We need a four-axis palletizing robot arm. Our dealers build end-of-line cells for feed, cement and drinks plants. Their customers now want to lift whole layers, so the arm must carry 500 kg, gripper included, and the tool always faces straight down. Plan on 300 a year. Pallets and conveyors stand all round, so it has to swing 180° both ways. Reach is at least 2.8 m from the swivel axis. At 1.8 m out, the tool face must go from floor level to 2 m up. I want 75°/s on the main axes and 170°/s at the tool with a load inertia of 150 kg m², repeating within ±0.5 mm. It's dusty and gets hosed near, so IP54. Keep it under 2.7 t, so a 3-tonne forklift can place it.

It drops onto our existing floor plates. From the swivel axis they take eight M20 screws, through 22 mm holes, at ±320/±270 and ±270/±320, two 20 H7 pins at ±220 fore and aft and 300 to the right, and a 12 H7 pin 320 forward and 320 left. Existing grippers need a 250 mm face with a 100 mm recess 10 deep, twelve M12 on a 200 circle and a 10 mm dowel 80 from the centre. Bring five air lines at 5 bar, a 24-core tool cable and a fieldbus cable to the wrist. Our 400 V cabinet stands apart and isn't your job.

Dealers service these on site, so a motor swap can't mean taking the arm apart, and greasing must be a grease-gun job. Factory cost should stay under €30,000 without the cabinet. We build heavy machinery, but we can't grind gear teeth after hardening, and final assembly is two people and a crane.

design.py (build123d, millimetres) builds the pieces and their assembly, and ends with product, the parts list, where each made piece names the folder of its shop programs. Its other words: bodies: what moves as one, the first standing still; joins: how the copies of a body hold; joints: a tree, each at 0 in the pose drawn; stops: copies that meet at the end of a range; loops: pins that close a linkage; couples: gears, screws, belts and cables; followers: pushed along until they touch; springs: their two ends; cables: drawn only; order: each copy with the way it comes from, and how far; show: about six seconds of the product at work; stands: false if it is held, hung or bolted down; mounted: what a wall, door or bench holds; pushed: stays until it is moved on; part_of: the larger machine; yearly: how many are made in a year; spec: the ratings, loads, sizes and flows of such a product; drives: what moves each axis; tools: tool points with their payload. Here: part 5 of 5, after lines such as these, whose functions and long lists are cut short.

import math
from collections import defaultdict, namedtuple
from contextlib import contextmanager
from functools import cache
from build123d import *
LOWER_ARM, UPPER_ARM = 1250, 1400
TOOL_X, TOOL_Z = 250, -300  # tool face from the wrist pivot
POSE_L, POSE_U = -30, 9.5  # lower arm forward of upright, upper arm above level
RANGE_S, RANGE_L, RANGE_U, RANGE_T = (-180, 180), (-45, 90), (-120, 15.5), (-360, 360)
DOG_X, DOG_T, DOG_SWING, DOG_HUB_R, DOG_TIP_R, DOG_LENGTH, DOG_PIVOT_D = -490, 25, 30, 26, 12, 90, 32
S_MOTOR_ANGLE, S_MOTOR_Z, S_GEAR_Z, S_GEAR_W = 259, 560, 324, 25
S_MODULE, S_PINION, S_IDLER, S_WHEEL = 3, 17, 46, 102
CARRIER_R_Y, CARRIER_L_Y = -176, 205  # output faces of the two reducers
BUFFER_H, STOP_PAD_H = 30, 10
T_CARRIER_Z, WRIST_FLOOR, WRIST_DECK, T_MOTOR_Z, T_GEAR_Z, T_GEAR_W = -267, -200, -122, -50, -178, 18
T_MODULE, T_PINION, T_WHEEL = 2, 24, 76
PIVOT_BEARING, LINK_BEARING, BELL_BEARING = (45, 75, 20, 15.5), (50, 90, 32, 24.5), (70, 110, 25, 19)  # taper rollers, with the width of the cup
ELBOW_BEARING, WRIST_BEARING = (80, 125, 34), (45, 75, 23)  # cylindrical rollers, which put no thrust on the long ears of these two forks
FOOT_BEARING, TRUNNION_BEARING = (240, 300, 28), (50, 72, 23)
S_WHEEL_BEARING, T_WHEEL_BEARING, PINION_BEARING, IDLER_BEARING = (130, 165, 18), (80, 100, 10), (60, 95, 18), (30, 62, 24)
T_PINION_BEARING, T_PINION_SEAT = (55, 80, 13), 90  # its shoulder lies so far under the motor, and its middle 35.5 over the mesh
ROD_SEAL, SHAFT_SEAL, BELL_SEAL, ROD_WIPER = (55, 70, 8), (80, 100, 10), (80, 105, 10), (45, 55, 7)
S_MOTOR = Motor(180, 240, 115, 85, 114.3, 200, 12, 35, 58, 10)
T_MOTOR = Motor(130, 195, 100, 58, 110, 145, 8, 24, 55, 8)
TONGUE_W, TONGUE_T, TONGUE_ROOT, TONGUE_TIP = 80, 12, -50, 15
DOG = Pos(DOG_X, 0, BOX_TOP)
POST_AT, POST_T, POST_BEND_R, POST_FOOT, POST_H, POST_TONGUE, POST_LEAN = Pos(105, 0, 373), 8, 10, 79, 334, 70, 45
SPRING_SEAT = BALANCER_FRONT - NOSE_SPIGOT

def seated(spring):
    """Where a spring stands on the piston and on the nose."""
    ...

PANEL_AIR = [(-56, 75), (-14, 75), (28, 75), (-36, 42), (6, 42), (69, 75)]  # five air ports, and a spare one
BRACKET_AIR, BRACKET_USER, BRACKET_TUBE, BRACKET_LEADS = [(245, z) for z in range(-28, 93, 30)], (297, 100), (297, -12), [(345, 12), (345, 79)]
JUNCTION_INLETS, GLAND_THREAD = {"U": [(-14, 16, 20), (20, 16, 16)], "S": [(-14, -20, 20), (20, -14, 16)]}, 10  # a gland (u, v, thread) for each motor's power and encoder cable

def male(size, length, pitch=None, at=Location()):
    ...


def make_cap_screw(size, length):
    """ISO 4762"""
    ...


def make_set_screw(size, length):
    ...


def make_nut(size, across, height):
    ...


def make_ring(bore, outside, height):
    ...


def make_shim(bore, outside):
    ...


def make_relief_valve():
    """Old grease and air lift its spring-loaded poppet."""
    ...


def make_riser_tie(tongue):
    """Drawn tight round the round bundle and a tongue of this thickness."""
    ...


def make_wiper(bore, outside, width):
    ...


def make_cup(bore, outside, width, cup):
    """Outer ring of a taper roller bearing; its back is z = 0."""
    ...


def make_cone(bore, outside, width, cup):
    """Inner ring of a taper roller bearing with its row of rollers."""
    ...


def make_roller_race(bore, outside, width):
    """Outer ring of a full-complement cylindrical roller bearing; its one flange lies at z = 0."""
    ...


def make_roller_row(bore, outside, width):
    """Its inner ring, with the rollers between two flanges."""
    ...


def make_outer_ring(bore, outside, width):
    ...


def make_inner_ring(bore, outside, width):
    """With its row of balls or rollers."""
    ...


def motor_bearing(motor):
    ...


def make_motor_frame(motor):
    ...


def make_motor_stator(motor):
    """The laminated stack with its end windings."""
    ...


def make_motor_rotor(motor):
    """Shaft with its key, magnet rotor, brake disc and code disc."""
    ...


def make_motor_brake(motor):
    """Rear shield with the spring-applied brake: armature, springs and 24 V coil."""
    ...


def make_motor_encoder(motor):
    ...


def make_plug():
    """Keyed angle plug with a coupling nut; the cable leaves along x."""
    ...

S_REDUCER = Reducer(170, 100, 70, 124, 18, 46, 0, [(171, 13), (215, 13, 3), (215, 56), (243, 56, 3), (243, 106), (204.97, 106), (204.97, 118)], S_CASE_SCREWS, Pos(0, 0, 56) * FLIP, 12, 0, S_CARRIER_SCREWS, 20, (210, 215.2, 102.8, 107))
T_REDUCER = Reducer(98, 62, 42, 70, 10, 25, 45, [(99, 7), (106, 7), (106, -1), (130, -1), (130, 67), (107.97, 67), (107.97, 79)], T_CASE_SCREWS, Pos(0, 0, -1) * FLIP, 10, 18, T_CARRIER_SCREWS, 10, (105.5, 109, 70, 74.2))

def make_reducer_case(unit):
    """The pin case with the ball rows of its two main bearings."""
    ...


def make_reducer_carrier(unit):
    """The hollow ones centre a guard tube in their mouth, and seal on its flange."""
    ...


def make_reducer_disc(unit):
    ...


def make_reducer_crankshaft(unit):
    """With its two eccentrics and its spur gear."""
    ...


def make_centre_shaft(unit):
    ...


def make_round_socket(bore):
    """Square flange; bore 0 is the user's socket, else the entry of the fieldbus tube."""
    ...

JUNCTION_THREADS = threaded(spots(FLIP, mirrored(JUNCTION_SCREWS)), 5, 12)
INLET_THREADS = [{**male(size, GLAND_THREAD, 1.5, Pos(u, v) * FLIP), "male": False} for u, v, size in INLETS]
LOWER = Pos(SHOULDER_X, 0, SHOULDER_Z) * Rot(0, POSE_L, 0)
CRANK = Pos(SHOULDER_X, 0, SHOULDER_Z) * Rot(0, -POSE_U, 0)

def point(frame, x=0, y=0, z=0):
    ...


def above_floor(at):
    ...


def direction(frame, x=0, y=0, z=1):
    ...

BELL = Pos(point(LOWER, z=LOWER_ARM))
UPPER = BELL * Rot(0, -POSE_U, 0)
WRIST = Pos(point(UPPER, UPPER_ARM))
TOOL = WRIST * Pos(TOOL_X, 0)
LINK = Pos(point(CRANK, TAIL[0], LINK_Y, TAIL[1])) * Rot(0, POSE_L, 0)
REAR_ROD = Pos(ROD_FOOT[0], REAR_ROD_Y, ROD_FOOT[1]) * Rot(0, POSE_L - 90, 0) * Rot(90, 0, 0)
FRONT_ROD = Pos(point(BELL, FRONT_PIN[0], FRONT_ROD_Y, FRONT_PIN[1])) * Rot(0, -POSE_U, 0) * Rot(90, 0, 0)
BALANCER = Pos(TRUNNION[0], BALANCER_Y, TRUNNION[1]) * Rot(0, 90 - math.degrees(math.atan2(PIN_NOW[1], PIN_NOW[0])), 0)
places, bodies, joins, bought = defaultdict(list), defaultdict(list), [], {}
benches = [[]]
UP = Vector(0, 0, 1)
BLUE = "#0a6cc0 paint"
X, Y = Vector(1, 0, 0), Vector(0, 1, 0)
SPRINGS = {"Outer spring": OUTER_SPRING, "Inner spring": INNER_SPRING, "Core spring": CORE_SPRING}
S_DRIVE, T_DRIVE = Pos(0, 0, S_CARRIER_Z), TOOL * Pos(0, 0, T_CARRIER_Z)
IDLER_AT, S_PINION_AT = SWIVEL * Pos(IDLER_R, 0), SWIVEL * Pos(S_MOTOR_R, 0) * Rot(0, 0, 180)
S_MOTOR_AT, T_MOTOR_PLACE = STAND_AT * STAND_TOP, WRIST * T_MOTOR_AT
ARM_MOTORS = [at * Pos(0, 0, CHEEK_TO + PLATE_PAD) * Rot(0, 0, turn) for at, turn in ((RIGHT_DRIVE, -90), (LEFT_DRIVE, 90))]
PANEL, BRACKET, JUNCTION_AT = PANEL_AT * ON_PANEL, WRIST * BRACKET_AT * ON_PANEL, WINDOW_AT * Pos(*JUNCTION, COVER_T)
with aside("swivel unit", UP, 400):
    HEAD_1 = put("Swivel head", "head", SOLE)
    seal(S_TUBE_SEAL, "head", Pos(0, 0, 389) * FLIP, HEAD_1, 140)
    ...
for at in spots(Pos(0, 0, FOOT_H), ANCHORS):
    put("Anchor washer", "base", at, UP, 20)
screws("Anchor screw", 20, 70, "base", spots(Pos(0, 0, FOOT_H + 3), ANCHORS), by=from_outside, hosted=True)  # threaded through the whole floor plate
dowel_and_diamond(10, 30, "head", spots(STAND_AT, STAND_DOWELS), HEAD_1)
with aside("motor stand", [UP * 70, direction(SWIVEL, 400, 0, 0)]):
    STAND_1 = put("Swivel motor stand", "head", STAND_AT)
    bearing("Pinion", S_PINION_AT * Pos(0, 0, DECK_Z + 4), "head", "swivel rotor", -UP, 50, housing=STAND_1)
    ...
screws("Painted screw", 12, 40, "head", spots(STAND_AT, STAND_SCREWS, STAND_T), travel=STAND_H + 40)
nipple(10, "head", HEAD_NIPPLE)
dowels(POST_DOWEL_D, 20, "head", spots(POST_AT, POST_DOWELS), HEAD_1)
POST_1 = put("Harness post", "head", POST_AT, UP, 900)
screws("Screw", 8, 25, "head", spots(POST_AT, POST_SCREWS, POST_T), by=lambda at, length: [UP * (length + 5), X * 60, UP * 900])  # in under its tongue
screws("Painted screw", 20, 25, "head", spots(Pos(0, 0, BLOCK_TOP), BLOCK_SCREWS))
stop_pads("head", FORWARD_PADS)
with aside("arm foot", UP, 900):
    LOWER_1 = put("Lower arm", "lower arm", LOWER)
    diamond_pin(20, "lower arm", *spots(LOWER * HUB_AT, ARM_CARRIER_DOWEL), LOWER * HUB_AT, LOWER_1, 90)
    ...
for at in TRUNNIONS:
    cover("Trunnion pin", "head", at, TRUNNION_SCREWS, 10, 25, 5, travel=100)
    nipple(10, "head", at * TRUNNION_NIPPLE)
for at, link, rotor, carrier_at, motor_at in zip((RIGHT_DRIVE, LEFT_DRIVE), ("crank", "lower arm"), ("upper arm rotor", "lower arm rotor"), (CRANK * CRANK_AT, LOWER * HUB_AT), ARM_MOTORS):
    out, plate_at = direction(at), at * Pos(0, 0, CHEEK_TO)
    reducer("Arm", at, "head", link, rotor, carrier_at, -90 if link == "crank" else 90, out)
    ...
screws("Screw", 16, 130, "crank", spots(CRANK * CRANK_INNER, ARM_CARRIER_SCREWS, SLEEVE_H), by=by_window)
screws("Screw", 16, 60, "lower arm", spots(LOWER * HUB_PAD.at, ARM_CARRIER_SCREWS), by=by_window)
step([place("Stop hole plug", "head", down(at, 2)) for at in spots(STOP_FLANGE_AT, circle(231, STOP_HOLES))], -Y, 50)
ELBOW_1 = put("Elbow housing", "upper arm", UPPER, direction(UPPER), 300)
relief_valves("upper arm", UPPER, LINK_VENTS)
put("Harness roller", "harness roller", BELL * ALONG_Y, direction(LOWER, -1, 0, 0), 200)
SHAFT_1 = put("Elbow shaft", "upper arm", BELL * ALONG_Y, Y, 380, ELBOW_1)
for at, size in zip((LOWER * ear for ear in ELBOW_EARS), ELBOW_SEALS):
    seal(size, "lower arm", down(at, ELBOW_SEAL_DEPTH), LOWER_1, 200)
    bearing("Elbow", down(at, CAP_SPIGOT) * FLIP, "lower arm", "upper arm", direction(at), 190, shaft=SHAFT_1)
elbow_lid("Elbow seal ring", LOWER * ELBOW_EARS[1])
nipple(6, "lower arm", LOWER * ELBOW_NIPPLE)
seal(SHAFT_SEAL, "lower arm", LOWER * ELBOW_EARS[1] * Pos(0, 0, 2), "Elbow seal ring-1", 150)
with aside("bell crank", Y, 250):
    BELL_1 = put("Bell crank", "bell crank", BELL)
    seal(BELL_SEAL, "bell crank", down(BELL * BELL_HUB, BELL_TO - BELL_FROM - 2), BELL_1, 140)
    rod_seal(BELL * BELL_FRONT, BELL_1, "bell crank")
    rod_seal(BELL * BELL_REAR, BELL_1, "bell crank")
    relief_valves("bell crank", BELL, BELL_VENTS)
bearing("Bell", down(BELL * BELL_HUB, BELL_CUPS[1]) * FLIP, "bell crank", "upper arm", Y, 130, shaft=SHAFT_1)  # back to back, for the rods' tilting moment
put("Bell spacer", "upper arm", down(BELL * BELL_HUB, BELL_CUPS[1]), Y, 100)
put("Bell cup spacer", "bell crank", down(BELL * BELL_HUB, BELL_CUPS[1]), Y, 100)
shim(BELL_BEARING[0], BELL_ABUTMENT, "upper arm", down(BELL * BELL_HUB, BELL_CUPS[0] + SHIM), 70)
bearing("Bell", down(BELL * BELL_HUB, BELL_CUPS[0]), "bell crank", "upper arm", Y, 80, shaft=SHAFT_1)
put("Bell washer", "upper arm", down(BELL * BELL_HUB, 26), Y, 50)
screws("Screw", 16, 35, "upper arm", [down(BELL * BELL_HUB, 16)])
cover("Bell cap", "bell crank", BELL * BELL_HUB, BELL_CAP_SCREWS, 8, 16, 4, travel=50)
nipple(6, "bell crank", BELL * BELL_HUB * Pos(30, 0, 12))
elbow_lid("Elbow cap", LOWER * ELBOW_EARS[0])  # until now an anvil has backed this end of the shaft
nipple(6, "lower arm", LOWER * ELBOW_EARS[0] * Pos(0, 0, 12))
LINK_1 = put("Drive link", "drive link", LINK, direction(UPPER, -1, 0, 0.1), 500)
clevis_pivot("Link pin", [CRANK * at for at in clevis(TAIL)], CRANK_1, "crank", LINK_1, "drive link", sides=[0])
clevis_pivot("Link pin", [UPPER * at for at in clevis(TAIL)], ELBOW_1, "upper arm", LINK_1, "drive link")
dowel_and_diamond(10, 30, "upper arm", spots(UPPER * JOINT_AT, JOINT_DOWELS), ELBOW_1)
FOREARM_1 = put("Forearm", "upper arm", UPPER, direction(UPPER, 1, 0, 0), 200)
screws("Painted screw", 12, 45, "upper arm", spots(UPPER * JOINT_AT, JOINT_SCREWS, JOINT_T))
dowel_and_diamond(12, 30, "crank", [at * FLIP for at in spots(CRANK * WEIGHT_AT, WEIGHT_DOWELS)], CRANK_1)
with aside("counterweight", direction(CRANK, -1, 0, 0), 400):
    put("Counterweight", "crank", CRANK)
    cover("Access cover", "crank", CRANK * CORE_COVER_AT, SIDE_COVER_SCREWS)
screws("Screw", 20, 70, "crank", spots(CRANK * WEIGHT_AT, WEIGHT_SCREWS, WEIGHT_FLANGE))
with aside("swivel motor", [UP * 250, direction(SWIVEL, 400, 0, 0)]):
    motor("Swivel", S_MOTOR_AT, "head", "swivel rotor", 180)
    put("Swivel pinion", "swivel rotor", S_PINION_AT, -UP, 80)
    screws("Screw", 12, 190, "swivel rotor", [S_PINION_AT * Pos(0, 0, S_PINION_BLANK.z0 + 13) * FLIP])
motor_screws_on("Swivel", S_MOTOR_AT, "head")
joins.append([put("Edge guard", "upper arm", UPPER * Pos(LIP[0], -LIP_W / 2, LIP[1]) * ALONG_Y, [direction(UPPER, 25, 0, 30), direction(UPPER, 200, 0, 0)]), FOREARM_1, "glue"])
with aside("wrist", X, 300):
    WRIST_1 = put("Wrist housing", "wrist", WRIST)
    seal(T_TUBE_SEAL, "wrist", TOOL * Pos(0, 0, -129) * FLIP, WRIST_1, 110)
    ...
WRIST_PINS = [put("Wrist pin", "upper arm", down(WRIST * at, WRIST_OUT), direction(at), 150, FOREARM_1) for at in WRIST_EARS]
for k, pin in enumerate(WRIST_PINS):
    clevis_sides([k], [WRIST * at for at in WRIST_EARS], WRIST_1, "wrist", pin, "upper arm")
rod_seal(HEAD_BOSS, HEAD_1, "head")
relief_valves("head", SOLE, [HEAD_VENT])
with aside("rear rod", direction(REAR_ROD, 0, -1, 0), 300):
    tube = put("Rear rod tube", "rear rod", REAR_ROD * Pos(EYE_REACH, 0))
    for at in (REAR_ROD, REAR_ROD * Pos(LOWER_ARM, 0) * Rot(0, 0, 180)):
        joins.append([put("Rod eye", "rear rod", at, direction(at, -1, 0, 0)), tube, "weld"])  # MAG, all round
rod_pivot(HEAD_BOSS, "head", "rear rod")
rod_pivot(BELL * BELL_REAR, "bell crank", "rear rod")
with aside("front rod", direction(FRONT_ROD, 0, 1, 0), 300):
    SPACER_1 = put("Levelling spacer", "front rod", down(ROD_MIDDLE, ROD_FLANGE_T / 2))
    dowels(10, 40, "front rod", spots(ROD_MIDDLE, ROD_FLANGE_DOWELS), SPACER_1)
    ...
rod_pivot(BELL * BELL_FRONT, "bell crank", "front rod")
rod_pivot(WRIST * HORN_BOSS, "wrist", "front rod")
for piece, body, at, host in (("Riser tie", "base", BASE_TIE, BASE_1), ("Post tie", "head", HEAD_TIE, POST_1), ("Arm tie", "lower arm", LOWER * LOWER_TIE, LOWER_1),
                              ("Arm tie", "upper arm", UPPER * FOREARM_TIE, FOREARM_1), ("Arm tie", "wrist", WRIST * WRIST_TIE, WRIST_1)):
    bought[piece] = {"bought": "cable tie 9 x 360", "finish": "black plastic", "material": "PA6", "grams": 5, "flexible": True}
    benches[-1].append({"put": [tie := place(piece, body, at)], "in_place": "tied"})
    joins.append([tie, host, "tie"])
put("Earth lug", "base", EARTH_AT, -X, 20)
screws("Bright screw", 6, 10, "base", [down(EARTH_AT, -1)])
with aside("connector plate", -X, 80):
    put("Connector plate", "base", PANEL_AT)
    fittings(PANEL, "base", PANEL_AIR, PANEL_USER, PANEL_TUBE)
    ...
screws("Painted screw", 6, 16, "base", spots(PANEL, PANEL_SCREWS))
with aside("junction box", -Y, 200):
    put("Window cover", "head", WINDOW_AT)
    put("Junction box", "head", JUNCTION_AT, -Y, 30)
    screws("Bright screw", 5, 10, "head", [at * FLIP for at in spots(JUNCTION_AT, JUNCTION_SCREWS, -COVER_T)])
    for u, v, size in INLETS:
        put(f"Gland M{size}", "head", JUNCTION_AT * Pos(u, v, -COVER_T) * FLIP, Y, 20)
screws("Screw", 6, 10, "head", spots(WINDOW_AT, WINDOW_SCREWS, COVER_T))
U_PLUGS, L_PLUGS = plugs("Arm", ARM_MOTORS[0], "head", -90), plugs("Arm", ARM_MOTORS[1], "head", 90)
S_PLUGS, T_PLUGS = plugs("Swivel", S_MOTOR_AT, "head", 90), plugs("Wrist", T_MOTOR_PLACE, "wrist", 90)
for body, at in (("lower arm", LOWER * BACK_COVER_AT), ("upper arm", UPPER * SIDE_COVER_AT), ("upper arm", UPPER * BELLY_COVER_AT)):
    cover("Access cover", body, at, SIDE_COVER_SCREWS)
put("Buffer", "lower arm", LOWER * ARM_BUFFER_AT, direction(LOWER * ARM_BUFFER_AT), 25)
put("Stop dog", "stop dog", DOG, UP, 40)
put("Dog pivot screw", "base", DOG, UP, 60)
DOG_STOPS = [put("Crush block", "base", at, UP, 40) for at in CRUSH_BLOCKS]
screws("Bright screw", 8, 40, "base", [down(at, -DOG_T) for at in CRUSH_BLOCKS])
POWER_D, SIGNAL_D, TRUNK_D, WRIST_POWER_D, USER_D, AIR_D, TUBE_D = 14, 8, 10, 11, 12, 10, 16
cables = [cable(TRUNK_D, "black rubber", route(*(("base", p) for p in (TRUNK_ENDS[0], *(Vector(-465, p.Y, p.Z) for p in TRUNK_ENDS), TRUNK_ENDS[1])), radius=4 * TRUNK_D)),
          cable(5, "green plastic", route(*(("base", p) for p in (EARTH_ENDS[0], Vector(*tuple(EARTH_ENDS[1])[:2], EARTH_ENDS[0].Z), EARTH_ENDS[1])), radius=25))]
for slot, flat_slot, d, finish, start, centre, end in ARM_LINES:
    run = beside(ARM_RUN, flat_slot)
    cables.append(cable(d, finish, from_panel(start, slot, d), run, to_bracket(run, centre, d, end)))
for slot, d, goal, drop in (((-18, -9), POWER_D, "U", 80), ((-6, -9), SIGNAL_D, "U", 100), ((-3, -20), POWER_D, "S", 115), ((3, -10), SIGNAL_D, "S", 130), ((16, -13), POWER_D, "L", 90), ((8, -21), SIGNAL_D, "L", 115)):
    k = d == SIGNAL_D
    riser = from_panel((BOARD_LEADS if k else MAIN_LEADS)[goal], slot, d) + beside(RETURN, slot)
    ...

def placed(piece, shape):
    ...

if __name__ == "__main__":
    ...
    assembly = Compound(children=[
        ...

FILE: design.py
        *placed("Painted screw M10x25", make_cap_screw(10, 25)),  # Painted screw M10x25
        *placed("Painted screw M12x40", make_cap_screw(12, 40)),  # Painted screw M12x40
        *placed("Painted screw M12x45", make_cap_screw(12, 45)),  # Painted screw M12x45
        *placed("Painted screw M12x60", make_cap_screw(12, 60)),  # Painted screw M12x60
        *placed("Painted screw M12x70", make_cap_screw(12, 70)),  # Painted screw M12x70
        *placed("Painted screw M12x80", make_cap_screw(12, 80)),  # Painted screw M12x80
        *placed("Painted screw M16x35", make_cap_screw(16, 35)),  # Painted screw M16x35
        *placed("Painted screw M20x25", make_cap_screw(20, 25)),  # Painted screw M20x25
        *placed("Painted screw M5x10", make_cap_screw(5, 10)),  # Painted screw M5x10
        *placed("Painted screw M6x10", make_cap_screw(6, 10)),  # Painted screw M6x10
        *placed("Painted screw M6x16", make_cap_screw(6, 16)),  # Painted screw M6x16
        *placed("Painted screw M8x16", make_cap_screw(8, 16)),  # Painted screw M8x16
        *placed("Painted screw M8x25", make_cap_screw(8, 25)),  # Painted screw M8x25
        *placed("Painted screw M8x35", make_cap_screw(8, 35)),  # Painted screw M8x35
        *placed("Pinion bearing inner ring", make_inner_ring(*PINION_BEARING)),  # Pinion bearing inner ring
        *placed("Pinion bearing outer ring", make_outer_ring(*PINION_BEARING)),  # Pinion bearing outer ring
        *placed("Pivot bearing inner ring", make_cone(*PIVOT_BEARING)),  # Pivot bearing inner ring
        *placed("Pivot bearing outer ring", make_cup(*PIVOT_BEARING)),  # Pivot bearing outer ring
        *placed("Port nut", make_nut(16, 24, 8)),  # Port nut
        *placed("Post tie", make_riser_tie(POST_T)),  # Post tie
        *placed("Relief valve", make_relief_valve()),  # Relief valve
        *placed("Riser tie", make_riser_tie(TONGUE_T)),  # Riser tie
        *placed("Rod wiper", make_wiper(*ROD_WIPER)),  # Rod wiper
        *placed("Screw M10x35", make_cap_screw(10, 35)),  # Screw M10x35
        *placed("Screw M10x80", make_cap_screw(10, 80)),  # Screw M10x80
        *placed("Screw M12x190", make_cap_screw(12, 190)),  # Screw M12x190
        *placed("Screw M12x25", make_cap_screw(12, 25)),  # Screw M12x25
        *placed("Screw M12x50", make_cap_screw(12, 50)),  # Screw M12x50
        *placed("Screw M16x35", make_cap_screw(16, 35)),  # Screw M16x35
        *placed("Screw M16x60", make_cap_screw(16, 60)),  # Screw M16x60
        *placed("Screw M16x130", make_cap_screw(16, 130)),  # Screw M16x130
        *placed("Screw M20x50", make_cap_screw(20, 50)),  # Screw M20x50
        *placed("Screw M20x70", make_cap_screw(20, 70)),  # Screw M20x70
        *placed("Screw M20x85", make_cap_screw(20, 85)),  # Screw M20x85
        *placed("Screw M5x16", make_cap_screw(5, 16)),  # Screw M5x16
        *placed("Screw M6x10", make_cap_screw(6, 10)),  # Screw M6x10
        *placed("Screw M6x20", make_cap_screw(6, 20)),  # Screw M6x20
        *placed("Screw M6x25", make_cap_screw(6, 25)),  # Screw M6x25
        *placed("Screw M8x25", make_cap_screw(8, 25)),  # Screw M8x25
        *placed("Screw M8x80", make_cap_screw(8, 80)),  # Screw M8x80
        *placed("Shim 114x125", make_shim(114, 125)),  # Shim 114x125
        *placed("Shim 45x52", make_shim(45, 52)),  # Shim 45x52
        *placed("Shim 68x75", make_shim(68, 75)),  # Shim 68x75
        *placed("Shim 70x78", make_shim(70, 78)),  # Shim 70x78
        *placed("Shim 80x90", make_shim(80, 90)),  # Shim 80x90
        *placed("Stop hole plug", make_set_screw(20, 30)),  # Stop hole plug
        *placed("Swivel gear bearing inner ring", make_inner_ring(*S_WHEEL_BEARING)),  # Swivel gear bearing inner ring
        *placed("Swivel gear bearing outer ring", make_outer_ring(*S_WHEEL_BEARING)),  # Swivel gear bearing outer ring
        *placed("Swivel motor bearing", make_ring(*motor_bearing(S_MOTOR))),  # Swivel motor bearing
        *placed("Swivel motor brake", make_motor_brake(S_MOTOR)),  # Swivel motor brake
        *placed("Swivel motor encoder", make_motor_encoder(S_MOTOR)),  # Swivel motor encoder
        *placed("Swivel motor frame", make_motor_frame(S_MOTOR)),  # Swivel motor frame
        *placed("Swivel motor rotor", make_motor_rotor(S_MOTOR)),  # Swivel motor rotor
        *placed("Swivel motor stator", make_motor_stator(S_MOTOR)),  # Swivel motor stator
        *placed("Swivel reducer carrier", make_reducer_carrier(S_REDUCER)),  # Swivel reducer carrier
        *placed("Swivel reducer case", make_reducer_case(S_REDUCER)),  # Swivel reducer case
        *placed("Swivel reducer crankshaft", make_reducer_crankshaft(S_REDUCER)),  # Swivel reducer crankshaft
        *placed("Swivel reducer disc", make_reducer_disc(S_REDUCER)),  # Swivel reducer disc
        *placed("Swivel reducer input", make_centre_shaft(S_REDUCER)),  # Swivel reducer input
        *placed("Thrust washer", make_ring(50.2, 78, 2)),  # Thrust washer
        *placed("Trunnion bearing inner ring", make_inner_ring(*TRUNNION_BEARING)),  # Trunnion bearing inner ring
        *placed("Trunnion bearing outer ring", make_outer_ring(*TRUNNION_BEARING)),  # Trunnion bearing outer ring
        *placed("Tube entry", make_round_socket(TUBE_D + 1)),  # Tube entry
        *placed("User socket", make_round_socket(0)),  # User socket
        *placed("Wrist gear bearing inner ring", make_inner_ring(*T_WHEEL_BEARING)),  # Wrist gear bearing inner ring
        *placed("Wrist gear bearing outer ring", make_outer_ring(*T_WHEEL_BEARING)),  # Wrist gear bearing outer ring
        *placed("Wrist motor bearing", make_ring(*motor_bearing(T_MOTOR))),  # Wrist motor bearing
        *placed("Wrist motor brake", make_motor_brake(T_MOTOR)),  # Wrist motor brake
        *placed("Wrist motor encoder", make_motor_encoder(T_MOTOR)),  # Wrist motor encoder
        *placed("Wrist motor frame", make_motor_frame(T_MOTOR)),  # Wrist motor frame
        *placed("Wrist motor plug", make_plug()),  # Wrist motor plug
        *placed("Wrist motor rotor", make_motor_rotor(T_MOTOR)),  # Wrist motor rotor
        *placed("Wrist motor stator", make_motor_stator(T_MOTOR)),  # Wrist motor stator
        *placed("Wrist pinion bearing inner ring", make_inner_ring(*T_PINION_BEARING)),  # Wrist pinion bearing inner ring
        *placed("Wrist pinion bearing outer ring", make_outer_ring(*T_PINION_BEARING)),  # Wrist pinion bearing outer ring
        *placed("Wrist pivot bearing inner ring", make_roller_row(*WRIST_BEARING)),  # Wrist pivot bearing inner ring
        *placed("Wrist pivot bearing outer ring", make_roller_race(*WRIST_BEARING)),  # Wrist pivot bearing outer ring
        *placed("Wrist reducer carrier", make_reducer_carrier(T_REDUCER)),  # Wrist reducer carrier
        *placed("Wrist reducer case", make_reducer_case(T_REDUCER)),  # Wrist reducer case
        *placed("Wrist reducer crankshaft", make_reducer_crankshaft(T_REDUCER)),  # Wrist reducer crankshaft
        *placed("Wrist reducer disc", make_reducer_disc(T_REDUCER)),  # Wrist reducer disc
        *placed("Wrist reducer input", make_centre_shaft(T_REDUCER)),  # Wrist reducer input
    ])

# ================================================================ product
IRON, SHAFT_STEEL, GEAR_STEEL, BAR, SHEET = "ductile iron", "alloy steel 42CrMo4", "case-hardening steel 16MnCr5", "steel C45", "mild steel S235"
MADE = [(IRON, BLUE, ["Base", "Swivel head", "Swivel motor stand", "Motor plate", "Lower arm", "Crank", "Drive link", "Elbow housing", "Forearm", "Bell crank", "Balancer barrel"]),
        ("cast iron", BLUE, ["Counterweight"]), ("aluminium A356", BLUE, ["Wrist housing"]), ("cast steel", BLUE, ["Rod eye", "Balancer eye"]), ("structural steel S355", BLUE, ["Rear rod tube", "Front rod tube"]),
        (SHAFT_STEEL, "steel", ["Link pin", "Wrist pin", "Rod pin", "Elbow shaft", "Balancer pin", "Idler pin"]), (SHAFT_STEEL, BLUE, ["Trunnion pin"]),
        (GEAR_STEEL, "steel", ["Swivel centre gear", "Idler gear", "Swivel pinion", "Wrist centre gear", "Wrist pinion"]),
        (BAR, BLUE, ["Pivot cap", "Link cap", "Rod cap", "End washer", "Elbow cap", "Elbow seal ring", "Bell cap", "Balancer lid", "Balancer nose"]), (BAR, "#c9a53c zinc steel", ["Tool flange"]),
        (BAR, "steel", ["Bell spacer", "Bell cup spacer", "Bell washer", "Rod spacer", "Rod cup spacer", "Rod washer", "Idler sleeve", "Crank sleeve", "Balancer piston", "Swivel guard tube", "Flange centre tube"]),
        ("hardened shaft steel", "chrome", ["Balancer rod"]), ("phosphor bronze", "bronze", ["Balancer bush"]), ("spring steel", "blackened steel", list(SPRINGS)),
        (SHEET, BLUE, ["Connector plate", "Access cover", "Horn cover", "Rod flange", "Levelling spacer"]), (SHEET, "black paint", ["Window cover", "Harness post"]), (SHEET, "zinc steel", ["Wrist bracket"]),
        ("wear steel 450 HB", "zinc steel", ["Stop dog"]), ("aluminium 1050-H14", "aluminium", ["Crush block"]), ("acetal (POM)", "black plastic", ["Spring guide", "Harness roller"]), ("FR4", "green", ["Encoder board"])]
pieces = {name: {"folder": name.lower().replace(" ", "_"), "material": material, "finish": finish} for material, finish, names in MADE for name in names}
pieces["Levelling spacer"]["folder"] = "rod_flange"
pieces["Tool flange"]["finish"] = "brass"
EYE_BEARING = {"bought": "maintenance-free spherical plain bearing GE 40 UK, 40 x 62 x 28", "finish": "steel", "material": "bearing steel 100Cr6"}
pieces |= bought | {
    "Anchor washer": {"bought": "ISO7089 M20"}, "Nut M12": {"bought": "ISO4032 M12", "finish": BLUE}, "Stop hole plug": {"bought": "ISO4026 M20x30", "finish": "#06335f paint"},
    "Grease plug": {"bought": "ISO4026 M10x12", "finish": BLUE}, "Port nut": {"bought": "ISO4035 M16x1.5", "finish": "nickel"}, "Eye stud": {"bought": "ROD M24x60"},  # class 10.9
    "Drain plug": {"bought": "ISO4026 M12x12", "finish": BLUE}, "Flange drain plug": {"bought": "ISO4026 M8x10", "finish": "blackened steel"},
    "Rod wiper": {"bought": "metal-cased rod wiper 45 x 55 x 7", "finish": "black rubber", "material": "rubber NBR", "grams": 9},
    "Eye bearing ring": {**EYE_BEARING, "grams": 170}, "Eye bearing ball": {**EYE_BEARING, "grams": 140},
    "Thrust washer": {"bought": "thrust washer 50 x 78 x 2, oiled bronze", "finish": "bronze", "material": "bronze", "grams": 42},
    "Breather": {"bought": "sintered breather plug M12", "finish": "brass", "material": "brass", "grams": 16, "threads": [male(12, 12)]},
    "Earth lug": {"bought": "ring terminal M6 for 4 mm2", "finish": "tin", "material": "copper", "grams": 3},
    "Board bush": {"bought": "grommet for a 30 mm hole, 25 bore", "finish": "black rubber", "material": "rubber NBR", "grams": 4},
    "Dog pivot screw": {"bought": "shoulder screw ISO 7379 32 x 25, M24", "finish": "zinc steel", "material": "steel", "grams": 480, "threads": [male(24, 28)]},
    "Buffer": {"bought": f"polyurethane buffer 40 x {BUFFER_H}, 95 Shore A, with M10 stud", "finish": "black rubber", "material": "rubber PU", "grams": 70, "threads": [male(10, 11)]},
    "Stop pad": {"bought": f"polyurethane buffer 40 x {STOP_PAD_H}, 95 Shore A, with M10 stud", "finish": "black rubber", "material": "rubber PU", "grams": 45, "threads": [male(10, 11)]},
    "Air port": {"bought": "bulkhead air union 3/8 inch for 10 mm hose", "finish": "nickel", "material": "brass", "grams": 55, "threads": [male(16, 15, 1.5)]},
    "User socket": {"bought": "round socket, 24 poles and earth", "finish": "dark grey paint", "material": "aluminium", "grams": 70},
    "Tube entry": {"bought": "flanged gland for 16 mm tube", "finish": "black plastic", "material": "PA6", "grams": 30},
    "Main socket": {"bought": "modular rectangular socket, 6 modules, 40 A power and signal contacts", "finish": "grey paint", "material": "aluminium", "grams": 380},
    "Board lid": {"bought": "die-cast cover 66 x 82 x 30", "finish": BLUE, "material": "aluminium", "grams": 130},
    "Screw M12x50": {"bought": "ISO4762 M12x50", "finish": "blackened steel"},
    "Cable bush": {"bought": "grommet for an 18 mm hole, 13 bore", "finish": "black rubber", "material": "rubber NBR", "grams": 2},
    "End cover": {"bought": "sealing cap 40 x 7", "finish": "black rubber", "material": "rubber NBR", "grams": 6},
    "Board spacer": {"bought": "spacer 3.2 x 6 x 6", "finish": "white plastic", "material": "PA6", "grams": 0.2},
    "Junction box": {"bought": "terminal box 90 x 124 x 54 with four glands and four tapped inlets, 40 A, IP65", "finish": "black plastic", "material": "PC V0", "grams": 420, "threads": JUNCTION_THREADS[1] + INLET_THREADS},
    "Gland M20": {"bought": "cable gland M20 x 1.5 for 9 to 14 mm, with sealing ring, IP68", "finish": "nickel", "material": "brass", "grams": 36, "threads": [male(20, GLAND_THREAD, 1.5)]},
    "Gland M16": {"bought": "cable gland M16 x 1.5 for 5 to 9 mm, with sealing ring, IP68", "finish": "nickel", "material": "brass", "grams": 24, "threads": [male(16, GLAND_THREAD, 1.5)]},
    "Relief valve": {"bought": "grease relief fitting M6, opens at 0.3 bar", "finish": "zinc steel", "material": "steel", "grams": 2, "threads": [male(6, 6)]},
    "Edge guard": {"bought": "half-round glide strip 20 x 2, 85 long", "finish": "black plastic", "material": "PA6", "grams": 5}}


def hinge(name, fixed, moves, at, axis=Y, **more):
    return {"name": name, "type": "hinge", "on": fixed, "moves": moves, "at": above_floor(at), "axis": list(axis), **more}


def drive(joint, kind, copy, rated, peak, speed):
    return {"joint": joint, "by": [f"{kind} motor stator-{copy}", f"{kind} motor rotor-{copy}"], "rated": rated, "peak": peak, "speed": speed, "brake": True}


def geared(follows, joint, ratio, kind, copy=1):
    return {"follows": follows, "drive": joint, "ratio": ratio, "between": [f"{kind} reducer input-{copy}", f"{kind} reducer carrier-{copy}"], "unit": True}


def pose(s, lower, upper, t, seconds):
    return {"move": {"S": s, "L": lower - POSE_L, "U": upper - POSE_U, "T": t}, "seconds": seconds}


product = {
    "name": "Four-axis palletizing robot, 500 kg",
    "yearly": 300,
    "pieces": pieces,
    "bodies": {"base": bodies["base"], **bodies},
    "joins": joins,
    "joints": [
        hinge("S", "base", "head", S_DRIVE.position, UP, range=list(RANGE_S)),
        # The controller keeps the angle between the arms within 21 and 170 degrees, so each runs its whole range with the other set for it.
        hinge("L", "head", "lower arm", point(LOWER, y=CARRIER_L_Y), range=[a - POSE_L for a in RANGE_L], after={"U": -15 - POSE_U}),
        hinge("U", "head", "crank", point(CRANK, y=CARRIER_R_Y), -Y, range=[a - POSE_U for a in RANGE_U], after={"L": 57 - POSE_L}),
        hinge("elbow", "lower arm", "upper arm", UPPER.position),
        hinge("link pin", "crank", "drive link", LINK.position),
        hinge("bell crank", "upper arm", "bell crank", point(BELL, y=250)),
        hinge("rear rod", "head", "rear rod", REAR_ROD.position),
        hinge("front rod", "bell crank", "front rod", FRONT_ROD.position),
        hinge("wrist pivot", "upper arm", "wrist", WRIST.position),
        hinge("harness roller", "upper arm", "harness roller", UPPER.position),
        hinge("T", "wrist", "flange", T_DRIVE.position, UP, range=list(RANGE_T)),
        hinge("trunnion", "head", "balancer", BALANCER.position),
        {"name": "balancer stroke", "type": "slide", "on": "balancer", "moves": "balancer rod", "at": above_floor(point(BALANCER, z=SPRING_SEAT)), "axis": list(direction(BALANCER))},
        hinge("swivel centre gear", "head", "swivel centre gear", (0, 0, S_GEAR_Z), UP),
        hinge("idler", "head", "idler", point(IDLER_AT, z=S_GEAR_Z), UP),
        hinge("swivel rotor", "head", "swivel rotor", S_MOTOR_AT.position, UP),
        hinge("lower arm rotor", "head", "lower arm rotor", ARM_MOTORS[1].position),
        hinge("upper arm rotor", "head", "upper arm rotor", ARM_MOTORS[0].position, -Y),
        hinge("wrist centre gear", "wrist", "wrist centre gear", point(TOOL, z=T_GEAR_Z), UP),
        hinge("wrist rotor", "wrist", "wrist rotor", T_MOTOR_PLACE.position, UP),
        hinge("stop dog", "base", "stop dog", DOG.position, UP, range=[-DOG_SWING, DOG_SWING])],
    "stops": [{"joint": "stop dog", "at": way * DOG_SWING, "between": ["Stop dog-1", stop]} for way, stop in zip((-1, 1), DOG_STOPS)],
    "followers": [{"joint": "stop dog", "between": ["Stop dog-1", HEAD_1], "pushed": True}],
    "loops": [{"between": ["drive link", "upper arm"], "at": above_floor(point(LINK, z=LOWER_ARM)), "axis": list(Y)},
              {"between": ["rear rod", "bell crank"], "at": above_floor(point(REAR_ROD, LOWER_ARM)), "axis": list(Y)},
              {"between": ["front rod", "wrist"], "at": above_floor(point(FRONT_ROD, UPPER_ARM)), "axis": list(Y)},
              {"between": ["balancer rod", "lower arm"], "at": above_floor(ROD_END_AT.position), "axis": list(Y)}],
    "couples": [geared("swivel centre gear", "S", -37.34, "Swivel"), geared("lower arm rotor", "L", 225, "Arm", 2), geared("upper arm rotor", "U", 225, "Arm", 1), geared("wrist centre gear", "T", 36.75, "Wrist"),
                {"follows": "idler", "drive": "swivel centre gear", "ratio": -S_WHEEL / S_IDLER, "between": ["Idler gear-1", "Swivel centre gear-1"]},
                {"follows": "swivel rotor", "drive": "idler", "ratio": -S_IDLER / S_PINION, "between": ["Swivel pinion-1", "Idler gear-1"]},
                {"follows": "wrist rotor", "drive": "wrist centre gear", "ratio": -T_WHEEL / T_PINION, "between": ["Wrist pinion-1", "Wrist centre gear-1"]}],
    "springs": [{"copy": f"{piece}-1", "from": ["balancer rod", above_floor(point(BALANCER, z=seated(spring)[0]))], "to": ["balancer", above_floor(point(BALANCER, z=seated(spring)[1]))]} for piece, spring in SPRINGS.items()],
    # Rated: motor torque x ratio x 0.8; peak: what the reducer bears. Weight and payload ask 5900 N m of U, and 11800 of L, of which the balancer leaves 6550 at most.
    # Lifting the full payload at 85 degrees a second takes 33 N m of an arm motor at 3190 rpm, for under a second; it gives 60 there, with 313 V of back EMF.
    "drives": [drive("S", "Swivel", 1, 4300, 12000, 85), drive("L", "Arm", 2, 7000, 17500, 85), drive("U", "Arm", 1, 7000, 17500, 85), drive("T", "Wrist", 1, 880, 2450, 195)],

    "tools": [{"on": "Tool flange-1", "at": above_floor(point(TOOL, z=TOOL_Z)), "payload_kg": 500}],
    # All rails come from the cabinet (400 V, 8 kVA, with its breaker and fuses), which is left out, through the main socket:
    #   motor power, 3 x 400 V and earth from one amplifier each: L and U 24 A (60 A peak) and S 15 A (42 A peak) on 4 mm2, T 7 A (20 A peak) on 1.5 mm2;
    #   brakes, 24 V DC, 1.3 A each, from four switched outputs, on a pair in each motor's power cable;
    #   encoders, 24 V DC, 0.4 A, on two cores of the trunk from the main socket to J1 of the encoder board, and through its fuse.
    # A cable of six cores runs from J2 to J5 to each motor: supply, the encoder's serial pair, and the winding's thermistor.
    # The board passes these 16 signals to J6, and the trunk's other 16 cores take them through the main socket to the four amplifiers.
    # Each motor's frame is earthed through its power cable, the base by its own lead from the main socket.
    # S and U pass through the junction box. The cabinet's two-channel stop circuit cuts motor power and the brake outputs, which lets the brakes close.
    # For the tool: 24 cores and earth between the two user sockets, five air hoses, and a tube of 12 bore for a fieldbus cable.
    "cables": cables,
    "order": benches[0],
    "show": [pose(0, 35, -45, 0, 1.6), pose(0, 5, -5, 0, 1), pose(-100, 25, -10, 200, 1.6), pose(-100, 50, -40, 200, 1), pose(0, POSE_L, POSE_U, 0, 1.8)],
    "stands": False,
    "mounted": [BASE_1],
    "part_of": "palletizing cell with its floor plate",
    "spec": {"grams": 2390000, "ip": 54,
             "flows": [{"of": "air", "bar": 5, "bore": 6, "in": above_floor(point(PANEL, *inlet, 3)), "out": above_floor(point(BRACKET, *outlet, 3))} for inlet, outlet in zip(PANEL_AIR, BRACKET_AIR)]}}
